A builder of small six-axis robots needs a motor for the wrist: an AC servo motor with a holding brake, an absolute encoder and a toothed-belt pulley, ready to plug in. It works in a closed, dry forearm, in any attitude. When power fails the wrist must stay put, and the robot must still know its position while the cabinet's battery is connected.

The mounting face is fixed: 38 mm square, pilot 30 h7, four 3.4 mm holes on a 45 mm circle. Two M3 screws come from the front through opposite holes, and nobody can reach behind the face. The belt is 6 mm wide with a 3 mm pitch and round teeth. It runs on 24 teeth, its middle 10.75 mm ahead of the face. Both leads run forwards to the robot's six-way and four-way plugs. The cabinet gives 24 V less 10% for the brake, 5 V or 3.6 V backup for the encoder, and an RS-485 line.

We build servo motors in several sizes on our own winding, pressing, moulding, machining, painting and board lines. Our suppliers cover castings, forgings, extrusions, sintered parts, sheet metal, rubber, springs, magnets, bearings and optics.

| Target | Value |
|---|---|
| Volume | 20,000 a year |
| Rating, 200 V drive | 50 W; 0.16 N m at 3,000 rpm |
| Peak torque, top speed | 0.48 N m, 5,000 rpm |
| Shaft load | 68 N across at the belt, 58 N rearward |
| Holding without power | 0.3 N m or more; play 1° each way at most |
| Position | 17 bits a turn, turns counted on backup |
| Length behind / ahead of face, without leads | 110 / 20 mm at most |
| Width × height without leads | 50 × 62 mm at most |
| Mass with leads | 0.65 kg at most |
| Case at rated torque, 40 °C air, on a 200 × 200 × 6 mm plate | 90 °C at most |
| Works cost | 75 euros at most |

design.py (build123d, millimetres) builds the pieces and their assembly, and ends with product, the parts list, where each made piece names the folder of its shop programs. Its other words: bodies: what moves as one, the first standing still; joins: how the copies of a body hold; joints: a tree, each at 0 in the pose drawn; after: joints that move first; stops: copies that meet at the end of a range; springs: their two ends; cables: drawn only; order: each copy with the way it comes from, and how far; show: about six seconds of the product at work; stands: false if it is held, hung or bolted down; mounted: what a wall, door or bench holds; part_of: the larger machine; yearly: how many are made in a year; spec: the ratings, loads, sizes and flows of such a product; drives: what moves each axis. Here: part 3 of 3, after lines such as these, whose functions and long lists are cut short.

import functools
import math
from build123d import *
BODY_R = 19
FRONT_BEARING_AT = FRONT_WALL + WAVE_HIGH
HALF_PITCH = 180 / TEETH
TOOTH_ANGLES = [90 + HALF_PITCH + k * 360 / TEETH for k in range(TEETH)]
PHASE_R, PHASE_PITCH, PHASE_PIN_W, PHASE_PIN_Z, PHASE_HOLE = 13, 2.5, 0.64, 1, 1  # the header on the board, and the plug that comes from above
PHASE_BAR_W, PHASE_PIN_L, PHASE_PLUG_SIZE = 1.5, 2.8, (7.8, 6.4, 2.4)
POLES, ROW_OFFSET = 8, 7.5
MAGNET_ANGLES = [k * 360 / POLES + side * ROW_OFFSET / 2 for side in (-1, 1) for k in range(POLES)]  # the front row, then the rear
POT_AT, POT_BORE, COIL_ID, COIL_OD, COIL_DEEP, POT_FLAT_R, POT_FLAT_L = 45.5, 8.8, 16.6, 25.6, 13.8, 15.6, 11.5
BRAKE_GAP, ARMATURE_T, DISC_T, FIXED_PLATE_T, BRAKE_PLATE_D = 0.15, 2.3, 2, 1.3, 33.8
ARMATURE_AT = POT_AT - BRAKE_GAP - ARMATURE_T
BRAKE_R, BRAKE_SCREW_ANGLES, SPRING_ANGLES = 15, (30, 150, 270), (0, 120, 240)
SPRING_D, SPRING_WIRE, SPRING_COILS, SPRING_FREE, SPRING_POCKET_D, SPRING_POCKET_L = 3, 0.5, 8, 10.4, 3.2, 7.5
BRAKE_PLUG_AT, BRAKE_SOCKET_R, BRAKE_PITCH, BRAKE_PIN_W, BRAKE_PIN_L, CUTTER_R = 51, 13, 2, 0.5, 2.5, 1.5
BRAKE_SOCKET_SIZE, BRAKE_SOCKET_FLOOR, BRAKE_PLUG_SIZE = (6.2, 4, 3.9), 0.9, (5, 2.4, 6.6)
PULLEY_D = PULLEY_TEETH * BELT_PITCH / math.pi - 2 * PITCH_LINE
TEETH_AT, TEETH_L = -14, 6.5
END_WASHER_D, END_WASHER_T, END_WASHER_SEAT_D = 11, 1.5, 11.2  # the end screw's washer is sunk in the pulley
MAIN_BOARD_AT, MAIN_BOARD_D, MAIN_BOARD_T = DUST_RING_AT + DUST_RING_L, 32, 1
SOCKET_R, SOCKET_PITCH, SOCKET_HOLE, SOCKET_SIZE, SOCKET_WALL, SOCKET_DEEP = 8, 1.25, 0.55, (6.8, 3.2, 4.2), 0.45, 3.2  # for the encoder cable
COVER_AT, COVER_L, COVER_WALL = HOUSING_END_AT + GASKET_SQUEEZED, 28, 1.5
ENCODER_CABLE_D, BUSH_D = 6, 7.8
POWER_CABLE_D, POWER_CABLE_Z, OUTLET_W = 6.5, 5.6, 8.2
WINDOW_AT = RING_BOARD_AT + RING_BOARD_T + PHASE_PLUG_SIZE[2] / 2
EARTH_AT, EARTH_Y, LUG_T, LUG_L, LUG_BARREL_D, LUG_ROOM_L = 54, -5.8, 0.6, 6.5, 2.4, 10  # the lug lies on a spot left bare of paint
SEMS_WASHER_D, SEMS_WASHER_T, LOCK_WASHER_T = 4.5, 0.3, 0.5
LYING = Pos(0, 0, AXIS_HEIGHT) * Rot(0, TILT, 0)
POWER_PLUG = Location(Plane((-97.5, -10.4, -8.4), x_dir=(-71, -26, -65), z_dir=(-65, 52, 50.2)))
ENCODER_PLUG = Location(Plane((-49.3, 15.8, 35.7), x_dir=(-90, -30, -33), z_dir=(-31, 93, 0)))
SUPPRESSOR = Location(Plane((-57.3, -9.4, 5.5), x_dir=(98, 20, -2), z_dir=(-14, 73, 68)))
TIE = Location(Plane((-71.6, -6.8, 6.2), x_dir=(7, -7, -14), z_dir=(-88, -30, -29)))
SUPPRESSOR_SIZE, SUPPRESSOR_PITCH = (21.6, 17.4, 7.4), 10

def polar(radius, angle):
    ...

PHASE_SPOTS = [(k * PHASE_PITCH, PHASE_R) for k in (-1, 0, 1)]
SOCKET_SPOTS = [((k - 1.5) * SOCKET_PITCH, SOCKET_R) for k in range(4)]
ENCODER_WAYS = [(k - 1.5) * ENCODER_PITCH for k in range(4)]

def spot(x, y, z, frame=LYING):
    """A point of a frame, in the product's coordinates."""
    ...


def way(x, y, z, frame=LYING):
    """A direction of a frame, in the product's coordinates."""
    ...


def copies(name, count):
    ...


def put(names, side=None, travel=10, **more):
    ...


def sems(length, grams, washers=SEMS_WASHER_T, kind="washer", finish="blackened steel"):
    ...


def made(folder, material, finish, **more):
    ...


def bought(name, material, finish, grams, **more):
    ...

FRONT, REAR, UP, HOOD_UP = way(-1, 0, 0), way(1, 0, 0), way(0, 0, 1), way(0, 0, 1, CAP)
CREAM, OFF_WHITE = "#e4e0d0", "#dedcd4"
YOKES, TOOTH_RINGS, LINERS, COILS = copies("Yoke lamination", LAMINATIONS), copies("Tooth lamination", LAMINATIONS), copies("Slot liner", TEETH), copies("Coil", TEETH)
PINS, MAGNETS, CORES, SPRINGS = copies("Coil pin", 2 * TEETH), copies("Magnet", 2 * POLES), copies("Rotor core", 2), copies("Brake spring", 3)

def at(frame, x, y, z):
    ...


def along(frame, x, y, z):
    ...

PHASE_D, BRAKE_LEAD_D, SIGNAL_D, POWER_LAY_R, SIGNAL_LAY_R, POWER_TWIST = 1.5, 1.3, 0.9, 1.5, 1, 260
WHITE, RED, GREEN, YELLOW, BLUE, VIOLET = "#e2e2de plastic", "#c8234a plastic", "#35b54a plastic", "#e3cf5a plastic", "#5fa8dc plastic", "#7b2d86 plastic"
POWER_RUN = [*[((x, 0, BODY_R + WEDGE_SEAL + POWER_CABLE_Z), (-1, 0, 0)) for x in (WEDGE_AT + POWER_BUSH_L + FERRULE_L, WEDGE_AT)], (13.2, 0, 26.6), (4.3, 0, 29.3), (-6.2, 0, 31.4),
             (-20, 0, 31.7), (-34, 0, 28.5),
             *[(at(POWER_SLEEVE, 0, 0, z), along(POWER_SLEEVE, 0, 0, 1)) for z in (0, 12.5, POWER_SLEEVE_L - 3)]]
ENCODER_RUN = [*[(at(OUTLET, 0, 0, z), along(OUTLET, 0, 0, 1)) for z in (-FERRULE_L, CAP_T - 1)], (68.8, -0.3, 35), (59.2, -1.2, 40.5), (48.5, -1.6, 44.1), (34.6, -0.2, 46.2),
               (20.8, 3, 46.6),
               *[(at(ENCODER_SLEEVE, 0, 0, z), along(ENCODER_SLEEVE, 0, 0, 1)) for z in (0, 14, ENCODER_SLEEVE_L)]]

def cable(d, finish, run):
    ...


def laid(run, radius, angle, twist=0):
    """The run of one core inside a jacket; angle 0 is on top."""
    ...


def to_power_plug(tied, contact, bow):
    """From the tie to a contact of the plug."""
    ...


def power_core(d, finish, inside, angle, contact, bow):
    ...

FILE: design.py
def from_phase_plug(k):
    """From a pin of the header up through the plug."""
    y, seat = PHASE_SPOTS[k][0], PHASE_R + PHASE_BAR_W / 2
    return [((WINDOW_AT, y, seat + z), (0, 0, 1)) for z in (PHASE_PIN_L, PHASE_PLUG_SIZE[1] - 0.7)]


def from_brake_plug(k):
    """From a pin of the socket up through the plug, and forward over the phases."""
    station, seat = BRAKE_PLUG_AT + (k - 0.5) * BRAKE_PITCH, BRAKE_SOCKET_R + BRAKE_SOCKET_FLOOR
    return [*[((station, 0, seat + z), (0, 0, 1)) for z in (BRAKE_PIN_L, BRAKE_PLUG_SIZE[2])], ((station - 4, 1.4 * k - 0.7, 24.6 + 0.4 * k), (-1, 0, 0.25)),
            ((39, 1.4 * k - 0.7, 26.6 + 0.4 * k), (-1, 0, 0.05))]


FROM_EARTH_LUG = [*[((EARTH_AT - LUG_L + x, EARTH_Y, BODY_R + LUG_BARREL_D / 2 + 0.1), (-1, 0, 0)) for x in (3, 0)], ((42, -4.4, 22.6), (-1, 0.35, 0.55)),
                  ((36, -1.9, 25), (-1, 0.25, 0.1))]


def suppressor_lead(side, contact):
    start = [(at(SUPPRESSOR, x, side * SUPPRESSOR_PITCH / 2, 0), along(SUPPRESSOR, -1, 0, 0)) for x in (4, 0)]
    return cable(BRAKE_LEAD_D, "black plastic", [*start, *to_power_plug(at(TIE, *polar(2.2, 20 + side * 25), 1.25), contact, (0, -1.2, -0.6))])


def signal_core(finish, k, bow):
    """From the main board's plug through a loop that lets the cover come back 40 mm, and through the hood and the cable to a contact of the outer plug."""
    across, contact = SOCKET_SPOTS[k][0], ENCODER_WAYS[3 - k]
    mouth, back, rim = MAIN_BOARD_AT + MAIN_BOARD_T + SOCKET_SIZE[2], COVER_AT + COVER_L - COVER_WALL - 0.7, MAIN_BOARD_D / 2 + 0.8
    loop = [(mouth - 1, SOCKET_R, 1, 0), (mouth + 1, SOCKET_R, 1, 0), (mouth + 4, SOCKET_R - 3, 0, -1), (back - 6, -6, 0, -1), (back - 3, -9, 1, 0), (back, -6, 0, 1),
            (back, 11, 0, 1), (back - 4, 15.5, -1, 0.2), (MAIN_BOARD_AT + MAIN_BOARD_T, rim, -1, 0.15)]
    inside = [((x, across, z), (along_x, 0, along_z)) for x, z, along_x, along_z in loop]
    plug = [(at(ENCODER_PLUG, x, contact, 0), along(ENCODER_PLUG, 1, 0, 0)) for x in (0, 4)]
    return cable(SIGNAL_D, finish, [*inside, *laid(ENCODER_RUN, SIGNAL_LAY_R, (300, 210, 120, 30)[k], 60), (-27, 11.8 + k * 0.4, 45.6 - k * 1.4), bow, *plug])


product = {
    "name": "Robot wrist servo motor, 50 W, with brake, encoder and timing pulley",
    "yearly": 20000,
    "part_of": "six-axis industrial robot",
    "stands": False,
    "mounted": ["Front bracket-1"],
    "pieces": {
        "Front bracket": made("front_bracket", "aluminium A380", f"{CREAM} paint"),
        "Stator frame": made("stator_frame", "aluminium 6063-T6", f"{CREAM} paint"),
        "Brake housing": made("brake_housing", "aluminium 6063-T6", "#d9dad6 paint"),
        "Nut plate": made("nut_plate", "steel DC01", "zinc steel"),
        "Yoke lamination": made("yoke_lamination", "electrical steel M400-50A", "steel"),
        "Tooth lamination": made("tooth_lamination", "electrical steel M400-50A", "steel"),
        "Stator insulator": made("stator_insulator", "PA6 V0", "#efe9d8 plastic"),
        "Connection board": made("connection_board", "FR4", "green plastic"),
        "Shaft": made("shaft", "steel C45", "steel"),
        "Rotor core": made("rotor_core", "sintered steel", "steel"),
        "Bearing retainer": made("bearing_retainer", "galvanised steel DX51D", "zinc steel"),
        "Pulley": made("pulley", "steel C45", "#a8a184 zinc steel", set=True),
        "Pulley flange": made("pulley_flange", "steel DC01", "#7c7c82 steel"),
        "Magnet body": made("magnet_body", "cold-heading steel C10C", "steel"),
        "Brake spool": made("brake_spool", "PA6 V0", "#efe9d8 plastic"),
        "Brake spring": made("brake_spring", "spring steel", "steel"),
        "Armature": made("armature", "steel DC01", "steel"),
        "Friction disc": made("friction_disc", "bakelite", "#4a3a2c plastic"),
        "Brake hub": made("brake_hub", "sintered steel", "steel"),
        "Fixed plate": made("fixed_plate", "steel DC01", "steel"),
        "Spacer": made("spacer", "free-cutting steel 11SMnPb30", "steel"),
        "Encoder base": made("encoder_base", "PPS-GF40", "black plastic"),
        "Detector board": made("detector_board", "FR4", "green plastic"),
        "Disc hub": made("disc_hub", "stainless steel 303", "stainless steel"),
        "Dust ring": made("dust_ring", "PBT-GF30", "black plastic"),
        "Main board": made("main_board", "FR4", "green plastic"),
        "Encoder gasket": made("encoder_gasket", "rubber NBR", "#8d8d8a rubber"),
        "Encoder cover": made("encoder_cover", "PBT-GF30 V0", f"{CREAM} plastic"),
        "Encoder bush": made("encoder_bush", "rubber NBR", "black rubber"),
        "Cable cap": made("cable_cap", "PBT-GF30 V0", f"{CREAM} plastic"),
        "Power gasket": made("power_gasket", "rubber NBR", "#a4a4a4 rubber"),
        "Power bush": made("power_bush", "rubber NBR", "#a4a4a4 rubber"),
        "Power cover": made("power_cover", "PBT-GF30 V0", f"{OFF_WHITE} plastic"),
        "Coil": bought("enamelled copper wire 0.28 mm, grade 2, class F, 66 turns, 1.03 ohm", "copper", "copper", 2.1),
        "Coil pin": bought("square barbed terminal pin 0.5 x 4, tinned", "phosphor bronze", "tin", 0.01),
        "Slot liner": bought("aramid insulating paper tape 0.2 x 21.6, class F, creased", "aramid paper", "#efe9d8 plastic", 0.1),
        "Front potting": bought("epoxy potting resin, heat-conducting, class F", "epoxy resin", "#b9772b plastic", 1.8),
        "Rear potting": bought("epoxy potting resin, heat-conducting, class F", "epoxy resin", "#b9772b plastic", 3),
        "Phase header": bought("right-angle pin header connector, 3 ways, 2.5 mm pitch, 250 V 4 A", "PA6", "#efe9d8 plastic", 0.12),
        "Phase plug": bought("keyed plug, 3 ways, 2.5 mm pitch, 250 V 4 A, with crimp contacts", "PA6", "#efe9d8 plastic", 0.3),
        "Magnet": bought("neodymium arc magnet N48SH, 39 degrees, 2.4 x 10, nickel-plated", "neodymium", "nickel", 0.98),
        "Magnet tape": bought("glass banding tape 0.1 x 20", "glass fabric", "clear", 0.2),
        "Wave washer": bought("wave spring washer for bearing 626, 18.6 x 15.3 x 0.25, 25 N", "spring steel", "bright steel", 0.17, flexible=True),
        "Front bearing outer ring": {"bought": "BEARING 698"},
        "Front bearing inner ring": {"bought": "BEARING 698"},
        "Rear bearing outer ring": {"bought": "BEARING 696"},
        "Rear bearing inner ring": {"bought": "BEARING 696"},
        "Brake coil": bought("enamelled copper wire 0.15 mm, class F, 1400 turns, taped: brake coil 24 V 6.3 W", "copper", "copper", 15.6),
        "Brake socket": bought("shrouded socket connector, 2 ways, 2 mm pitch, 100 V 2 A, with solder tails", "PA6", "#efe9d8 plastic", 0.1),
        "Brake plug": bought("plug, 2 ways, 2 mm pitch, 100 V 2 A, with crimp contacts", "PA6", "#efe9d8 plastic", 0.15),
        "Lead socket": bought("shrouded socket connector, 4 ways, 1.25 mm pitch, 105 C", "PA6", "#efe9d8 plastic", 0.1),
        "Lead plug": bought("keyed plug, 4 ways, 1.25 mm pitch, 105 C, with crimp contacts", "PA6", "#efe9d8 plastic", 0.1),
        "Board header": bought("board-to-board connector, six contact pins at 1.27 mm pitch, 9.2 long", "phosphor bronze", "gold", 0.12),
        "Board socket": bought("board-to-board socket connector, six contacts at 1.27 mm pitch, 4.3 high", "PBT", "black plastic", 0.12),
        "Code disc": bought("chrome on glass code disc 20 x 8 x 1, 512 lines and a 9-bit code track", "glass", "clear", 0.65),
        "Turn magnet": bought("ring magnet 10 x 7 x 3, magnetised across, neodymium N35SH", "neodymium", "nickel", 0.9),

        "Emitter": bought("collimated point-source infrared LED 4.2 mm for encoders, 850 nm, 20 mA, 2 degrees, 125 C", "glass", "clear", 0.25),
        "Photodiode array": bought("encoder photodiode array 3 x 3 with amplifiers, 3.3 V, 125 C", "epoxy resin", "black plastic", 0.02),
        "Reticle": bought("chrome on glass index grating 3 x 3 x 0.4", "glass", "clear", 0.01),
        "Shim": bought("shim ring 6 x 8, graded from 0.1 to 0.5 in steps of 0.05", "stainless steel", "stainless steel", 0.05),
        "Power ferrule": bought("crimp ferrule with flange 12 x 9, for a 6.5 mm cable", "brass", "tin", 0.4),
        "Encoder ferrule": bought("crimp ferrule with flange 10 x 6.8, for a 6 mm cable", "brass", "tin", 0.3),
        "Earth lug": bought("bare ring terminal 0.5 mm2, M2", "copper", "tin", 0.2),
        "Type label": bought("self-adhesive polyester label 20 x 22, silver", "PET", "#c5c8d0 plastic", 0.06),
        "Warning label": bought("self-adhesive polyester label, round 27.5, silver", "PET", "#d0d2d4 plastic", 0.08),
        "Power sleeve": bought("heat-shrink sleeve 9.5 / 4.8 x 27", "rubber", "black rubber", 0.4),
        "Encoder sleeve": bought("heat-shrink sleeve 8 / 4 x 25", "rubber", "black rubber", 0.35),
        "Cable tie": bought("black nylon tie, 2.5 wide, drawn round a 6 mm bundle", "PA6", "black plastic", 0.15),
        "Suppressor": bought("RC surge suppressor 0.1 uF + 120 ohm, 250 V, with leads", "PBT", "#17526e plastic", 4.5, inside="black plastic"),
        "Power plug": bought("latching keyed plug, 6 ways, 4.2 mm pitch, 600 V 9 A, with crimp contacts", "PA6", "black plastic", 3.6),
        "Encoder plug": bought("latching keyed plug, 4 ways, 2.5 mm pitch, 250 V 3 A, with crimp contacts", "PA6", "black plastic", 1.1),
        "Tie screw": {"bought": "ISO4762 M2x35", "finish": "blackened steel"},
        "Nut plate screw": {"bought": "ISO4762 M2.5x6", "finish": "blackened steel"},
        "Set screw": {"bought": "ISO4026 M3x3", "finish": "blackened steel"},
        "Pulley screw": bought("low head socket screw M3x8 with captive hardened washer 11 x 1.5", "steel", "blackened steel", 1.7,
                               threads=[{"male": True, "d": 3, "pitch": 0.5, "from": [0, 0, 0], "to": [0, 0, END_WASHER_T - 8]}]),
        "Brake screw": {"bought": "ISO7045 M2x10"},
        "Retainer screw": {"bought": "ISO7045 M2x6"},
        "Hub screw": {"bought": "ISO4762 M2.5x8", "finish": "stainless steel"},  # A2, which leaves the turn magnet's field alone
        "Encoder screw": {"bought": "ISO7045 M2x20"},
        "Cap screw": bought("thread-forming screw for plastics 1.8x10, pan head", "steel", "blackened steel", 0.25,
                            threads=[{"male": True, "d": 1.8, "pitch": -0.64, "from": [0, 0, 0], "to": [0, 0, -10]}]),
        "Cover screw": sems(30, 0.85),
        "Power cover screw": sems(8, 0.35),
        "Earth screw": sems(4, 0.25, SEMS_WASHER_T + LOCK_WASHER_T, "spring washer and plain washer", "zinc steel"),
    },
    "bodies": {
        "frame": ["Front bracket-1"],
        # The friction disc turns with the rotor, but floats along its hub and comes off the fixed plate when the brake opens
        "rotor": ["Shaft-1", *CORES, *MAGNETS, "Magnet tape-1", "Front bearing inner ring-1", "Rear bearing inner ring-1", "Pulley-1",
                  *copies("Pulley flange", 2), "Set screw-1", "Pulley screw-1", "Brake hub-1", "Friction disc-1", "Shim-1", "Disc hub-1", "Code disc-1",
                  "Turn magnet-1", "Hub screw-1"],
        "armature": ["Armature-1"],
    },
    "joins": [
        *[[a, b, "glue"] for stack in (YOKES, TOOTH_RINGS) for a, b in zip(stack, stack[1:])],  # self-bonding strip, baked as a stack
        *[[yoke, "Stator frame-1", "glue"] for yoke in YOKES[4:-4]],  # the others stand out of the frame
        *[[ring, yoke, "glue"] for ring, yoke in zip(TOOTH_RINGS, YOKES)],
        *[[liner, coil, "glue"] for liner, coil in zip(LINERS, COILS)],  # by the resin that soaks into the slots
        ["Stator insulator-1", TOOTH_RINGS[0], "glue"],
        ["Stator insulator-2", TOOTH_RINGS[-1], "glue"],
        ["Front potting-1", "Stator insulator-1", "glue"],
        ["Rear potting-1", "Stator insulator-2", "glue"],
        ["Rear potting-1", "Connection board-1", "glue"],
        *[[coil, "Stator insulator-2", "linked"] for coil in COILS],
        *[[pin, "Stator insulator-2", "press"] for pin in PINS],
        *[[pin, COILS[k // 2], "solder"] for k, pin in enumerate(PINS)],
        *[[pin, "Connection board-1", "solder"] for pin in PINS],
        ["Phase header-1", "Connection board-1", "solder"],
        *[[core, "Shaft-1", "glue"] for core in CORES],  # a flat carries the torque
        ["Brake hub-1", "Shaft-1", "glue"],  # a flat carries the torque
        *[[magnet, CORES[k // POLES], "glue"] for k, magnet in enumerate(MAGNETS)],
        *[["Magnet tape-1", magnet, "glue"] for magnet in MAGNETS],
        *[["Pulley-1", flange, "stake"] for flange in copies("Pulley flange", 2)],
        ["Brake coil-1", "Brake spool-1", "linked"],
        ["Brake spool-1", "Magnet body-1", "glue"],
        ["Brake socket-1", "Magnet body-1", "glue"],
        ["Brake socket-1", "Brake coil-1", "solder"],
        ["Magnet body-1", "Brake housing-1", "glue"],
        ["Detector board-1", "Encoder base-1", "glue"],
        ["Photodiode array-1", "Detector board-1", "solder"],
        ["Reticle-1", "Photodiode array-1", "glue"],
        ["Lead socket-1", "Main board-1", "solder"],
        ["Board header-1", "Detector board-1", "solder"],
        ["Board socket-1", "Main board-1", "solder"],
        ["Emitter-1", "Main board-1", "solder"],
        ["Code disc-1", "Disc hub-1", "glue"],
        ["Turn magnet-1", "Disc hub-1", "glue"],
        ["Type label-1", "Encoder cover-1", "glue"],
        ["Warning label-1", "Encoder cover-1", "glue"],
    ],
    "joints": [
        {"name": "brake", "type": "slide", "on": "frame", "moves": "armature", "at": spot(ARMATURE_AT, 0, 0), "axis": REAR, "range": [0, BRAKE_GAP]},
        {"name": "shaft", "type": "hinge", "on": "frame", "moves": "rotor", "at": spot(FRONT_BEARING_AT, 0, 0), "axis": REAR, "after": {"brake": BRAKE_GAP}},
    ],
    "stops": [{"joint": "brake", "at": 0, "between": ["Armature-1", "Friction disc-1"]}, {"joint": "brake", "at": BRAKE_GAP, "between": ["Armature-1", "Magnet body-1"]}],
    "springs": [{"copy": name, "from": ["armature", spot(POT_AT - BRAKE_GAP, *polar(BRAKE_R, a))],
                 "to": ["frame", spot(POT_AT + SPRING_POCKET_L, *polar(BRAKE_R, a))]} for name, a in zip(SPRINGS, SPRING_ANGLES)],
    "drives": [{"joint": "shaft", "by": ["Coil-1", "Magnet-1"], "rated": 0.16, "peak": 0.48, "speed": 5000 * 6, "brake": True}],
    # Supply rails, all from the robot's controller:
    #   motor: three phases from a 200 V servo drive, 1.1 A rated and 3.3 A peak; power plug, red, white and black, to the phase plug on the connection board
    #   earth: power plug, green, to the lug on the brake housing
    #   brake: 24 V DC, 0.26 A, from the drive's brake relay; power plug, yellow pair, to the brake plug, with the suppressor across it
    #   encoder: 5 V DC, 0.1 A, from the drive; encoder plug, white and black, to the lead plug on the main board, and on through the header to the detector
    #   backup: 3.6 V from the cabinet's battery on the same pair when the drive is off, for counting turns
    #   position: RS-485 from the main board to the drive's encoder input; light blue and violet
    # The drive fuses and limits the phases. The robot's stop circuit cuts the drive and the 24 V, and the springs close the brake.
    # At the rated torque the hot windings lose 18 W, iron and bearings 2 W and the brake 5 W. The heat leaves through the slot liners, the aluminium
    # frame and the flange: on a plate of 200 x 200 x 6 in air at 40 C, the case and the encoder reach about 80 C and the windings 95 C.
    "cables": [
        cable(POWER_CABLE_D, "black rubber", POWER_RUN[:-1]),
        cable(ENCODER_CABLE_D, "black rubber", ENCODER_RUN[:-1]),
        power_core(PHASE_D, RED, from_phase_plug(2), 60, 2, (-1.2, 0.5, 2.4)),
        power_core(PHASE_D, WHITE, from_phase_plug(1), 120, 1, (-0.6, 0, 1.2)),
        power_core(PHASE_D, "black plastic", from_phase_plug(0), 180, 0, (0, 0.5, 0.4)),
        power_core(BRAKE_LEAD_D, YELLOW, from_brake_plug(0), 300, 4, (-1, -1.2, 1.6)),
        power_core(BRAKE_LEAD_D, YELLOW, from_brake_plug(1), 0, 3, (-1, -1, 1.6)),
        power_core(PHASE_D, GREEN, FROM_EARTH_LUG, 240, 5, (-1, -1.2, 1.8)),
        suppressor_lead(1, 4),
        suppressor_lead(-1, 3),
        signal_core(WHITE, 0, (-37.8, 14.7, 43)),
        signal_core("black plastic", 1, (-36.9, 15.4, 38.2)),
        signal_core(BLUE, 2, (-38.2, 15.9, 35.2)),
        signal_core(VIOLET, 3, (-38.9, 16.3, 32.9)),
    ],
    # Both cables come to the motor finished, with their bushes, ferrules and plugs. The steps list only the pieces
    "order": [
        {"group": "tooth stack", "steps": [put(TOOTH_RINGS[0]), *[put(name, REAR, 3) for name in TOOTH_RINGS[1:]]]},
        {"group": "yoke stack", "steps": [put(YOKES[0]), *[put(name, REAR, 3) for name in YOKES[1:]]]},
        {"group": "wound teeth", "steps": [
            put("@tooth stack"), put("Stator insulator-1", FRONT), put("Stator insulator-2", REAR), put(PINS, REAR, 5),
            *[put(name, way(0, *polar(1, a + HALF_PITCH)), 8) for name, a in zip(LINERS, TOOTH_ANGLES)],
            *[put(name, in_place="wound") for name in COILS]]},
        {"group": "connection board", "steps": [put("Connection board-1"), put("Phase header-1", REAR, 4)]},
        {"group": "stator", "steps": [
            put("Stator frame-1"), put("@yoke stack", REAR, 22), put("@wound teeth", REAR, 26), put("@connection board", REAR, 4),
            put(["Front potting-1", "Rear potting-1"], in_place="poured")]},
        {"group": "rotor", "steps": [  # balanced with putty on the cores' shoulders
            put("Shaft-1"), *[put(name, REAR, 65) for name in CORES], put("Brake hub-1", REAR, 40),
            *[put(name, way(0, *polar(1, a)), 5) for name, a in zip(MAGNETS, MAGNET_ANGLES)],
            put("Magnet tape-1", in_place="wound"), put(["Front bearing inner ring-1", "Front bearing outer ring-1"], FRONT, 25)]},
        {"group": "brake coil", "steps": [put("Brake spool-1"), put("Brake coil-1", in_place="wound"), put("Brake socket-1", UP)]},
        {"group": "brake", "steps": [
            put("Magnet body-1"), put("@brake coil", FRONT, 15), put(SPRINGS, FRONT), put(copies("Spacer", 3), FRONT), put("Armature-1", FRONT),
            put("Friction disc-1", FRONT), put("Fixed plate-1", FRONT), put(copies("Brake screw", 3), FRONT, 14),
            put(["Rear bearing outer ring-1", "Rear bearing inner ring-1"], REAR), put("Bearing retainer-1", REAR), put(copies("Retainer screw", 3), REAR)]},
        {"group": "front end", "steps": [put("Front bracket-1"), put("Nut plate-1", REAR), put("Nut plate screw-1", FRONT, 12)]},
        {"group": "detector", "steps": [put("Detector board-1"), put("Photodiode array-1", REAR), put("Reticle-1", REAR), put("Board header-1", REAR)]},
        {"group": "code wheel", "steps": [put("Disc hub-1"), put("Code disc-1", REAR), put("Turn magnet-1", REAR)]},  # the disc is centred on its lines while the glue is wet
        {"group": "main board", "steps": [put("Main board-1"), put("Emitter-1", FRONT), put("Board socket-1", FRONT), put("Lead socket-1", REAR)]},
        {"group": "pulley", "steps": [put("Pulley-1"), put("Pulley flange-1", FRONT), put("Pulley flange-2", REAR, 12)]},
        put("Brake housing-1"),
        put("@brake", FRONT, 42),
        put("@rotor", FRONT, 45),  # with 24 V on the brake; the rear bearing leads the hub into the disc's funnel, in plain view
        put("@stator", FRONT, 55),  # on the fixture's guide rods, while its centres hold both ends of the shaft
        put("Wave washer-1", FRONT, 18),
        put("@front end", FRONT, 30),
        put(copies("Tie screw", 4), FRONT, 42),
        put("Encoder base-1", REAR),
        put("@detector", REAR),
        put("Shim-1", REAR),
        put("@code wheel", REAR),
        put("Hub screw-1", REAR, 14),
        put("Dust ring-1", REAR, 14),
        put("@main board", REAR),
        put(copies("Encoder screw", 2), REAR, 22),
        put("Lead plug-1", REAR),  # the encoder is then taught the poles' zero and its own errors against a master, and stores both
        put("Encoder gasket-1", REAR, 22),
        put("Encoder cover-1", REAR, 24),
        put(copies("Cover screw", 4), REAR, 34),
        put("Encoder ferrule-1", HOOD_UP),
        put("Encoder bush-1", HOOD_UP),
        put("Cable cap-1", HOOD_UP),
        put(copies("Cap screw", 2), HOOD_UP, 15),
        put("Power gasket-1", UP),
        put("Earth lug-1", UP),
        put("Earth screw-1", UP),
        put(["Phase plug-1", "Brake plug-1"], UP),
        put("Power bush-1", UP),
        put("Power ferrule-1", UP),
        put("Power cover-1", UP, 15),
        put(copies("Power cover screw", 3), UP, 18),
        put("@pulley", FRONT, 20),
        put("Pulley screw-1", FRONT),
        put("Set screw-1", way(0, 1, 0), 22),
        put("Type label-1", way(0, -1, 0)),
        put("Warning label-1", REAR),
        put(["Power sleeve-1", "Encoder sleeve-1"], in_place="threaded"),
        put("Suppressor-1", way(0, -1, 0)),
        put("Power plug-1", way(1, 0, 0, LYING * POWER_PLUG)),
        put("Encoder plug-1", way(1, 0, 0, LYING * ENCODER_PLUG)),
        put("Cable tie-1", in_place="tied"),
    ],
    "show": [
        {"move": {"brake": BRAKE_GAP}, "seconds": 0.4},
        {"move": {"shaft": 720}, "seconds": 2.2},
        {"move": {"shaft": -360}, "seconds": 2.2},
        {"move": {"shaft": 0}, "seconds": 1},
        {"move": {"brake": 0}, "seconds": 0.4},
    ],
    "spec": {
        "grams": 560,
        "volts": 200,
        "watts": 50,
        "mates": [["Front bracket-1", "PCD 45"]],
        "loads": [
            {"on": "Pulley-1", "newtons": 68, "way": way(0, 0, -1), "at": spot(TEETH_AT + TEETH_L / 2, 0, PULLEY_D / 2)},
            {"on": "Pulley screw-1", "newtons": 58, "way": REAR},
            {"joint": "shaft", "newton_metres": 0.48},
        ],
    },
}
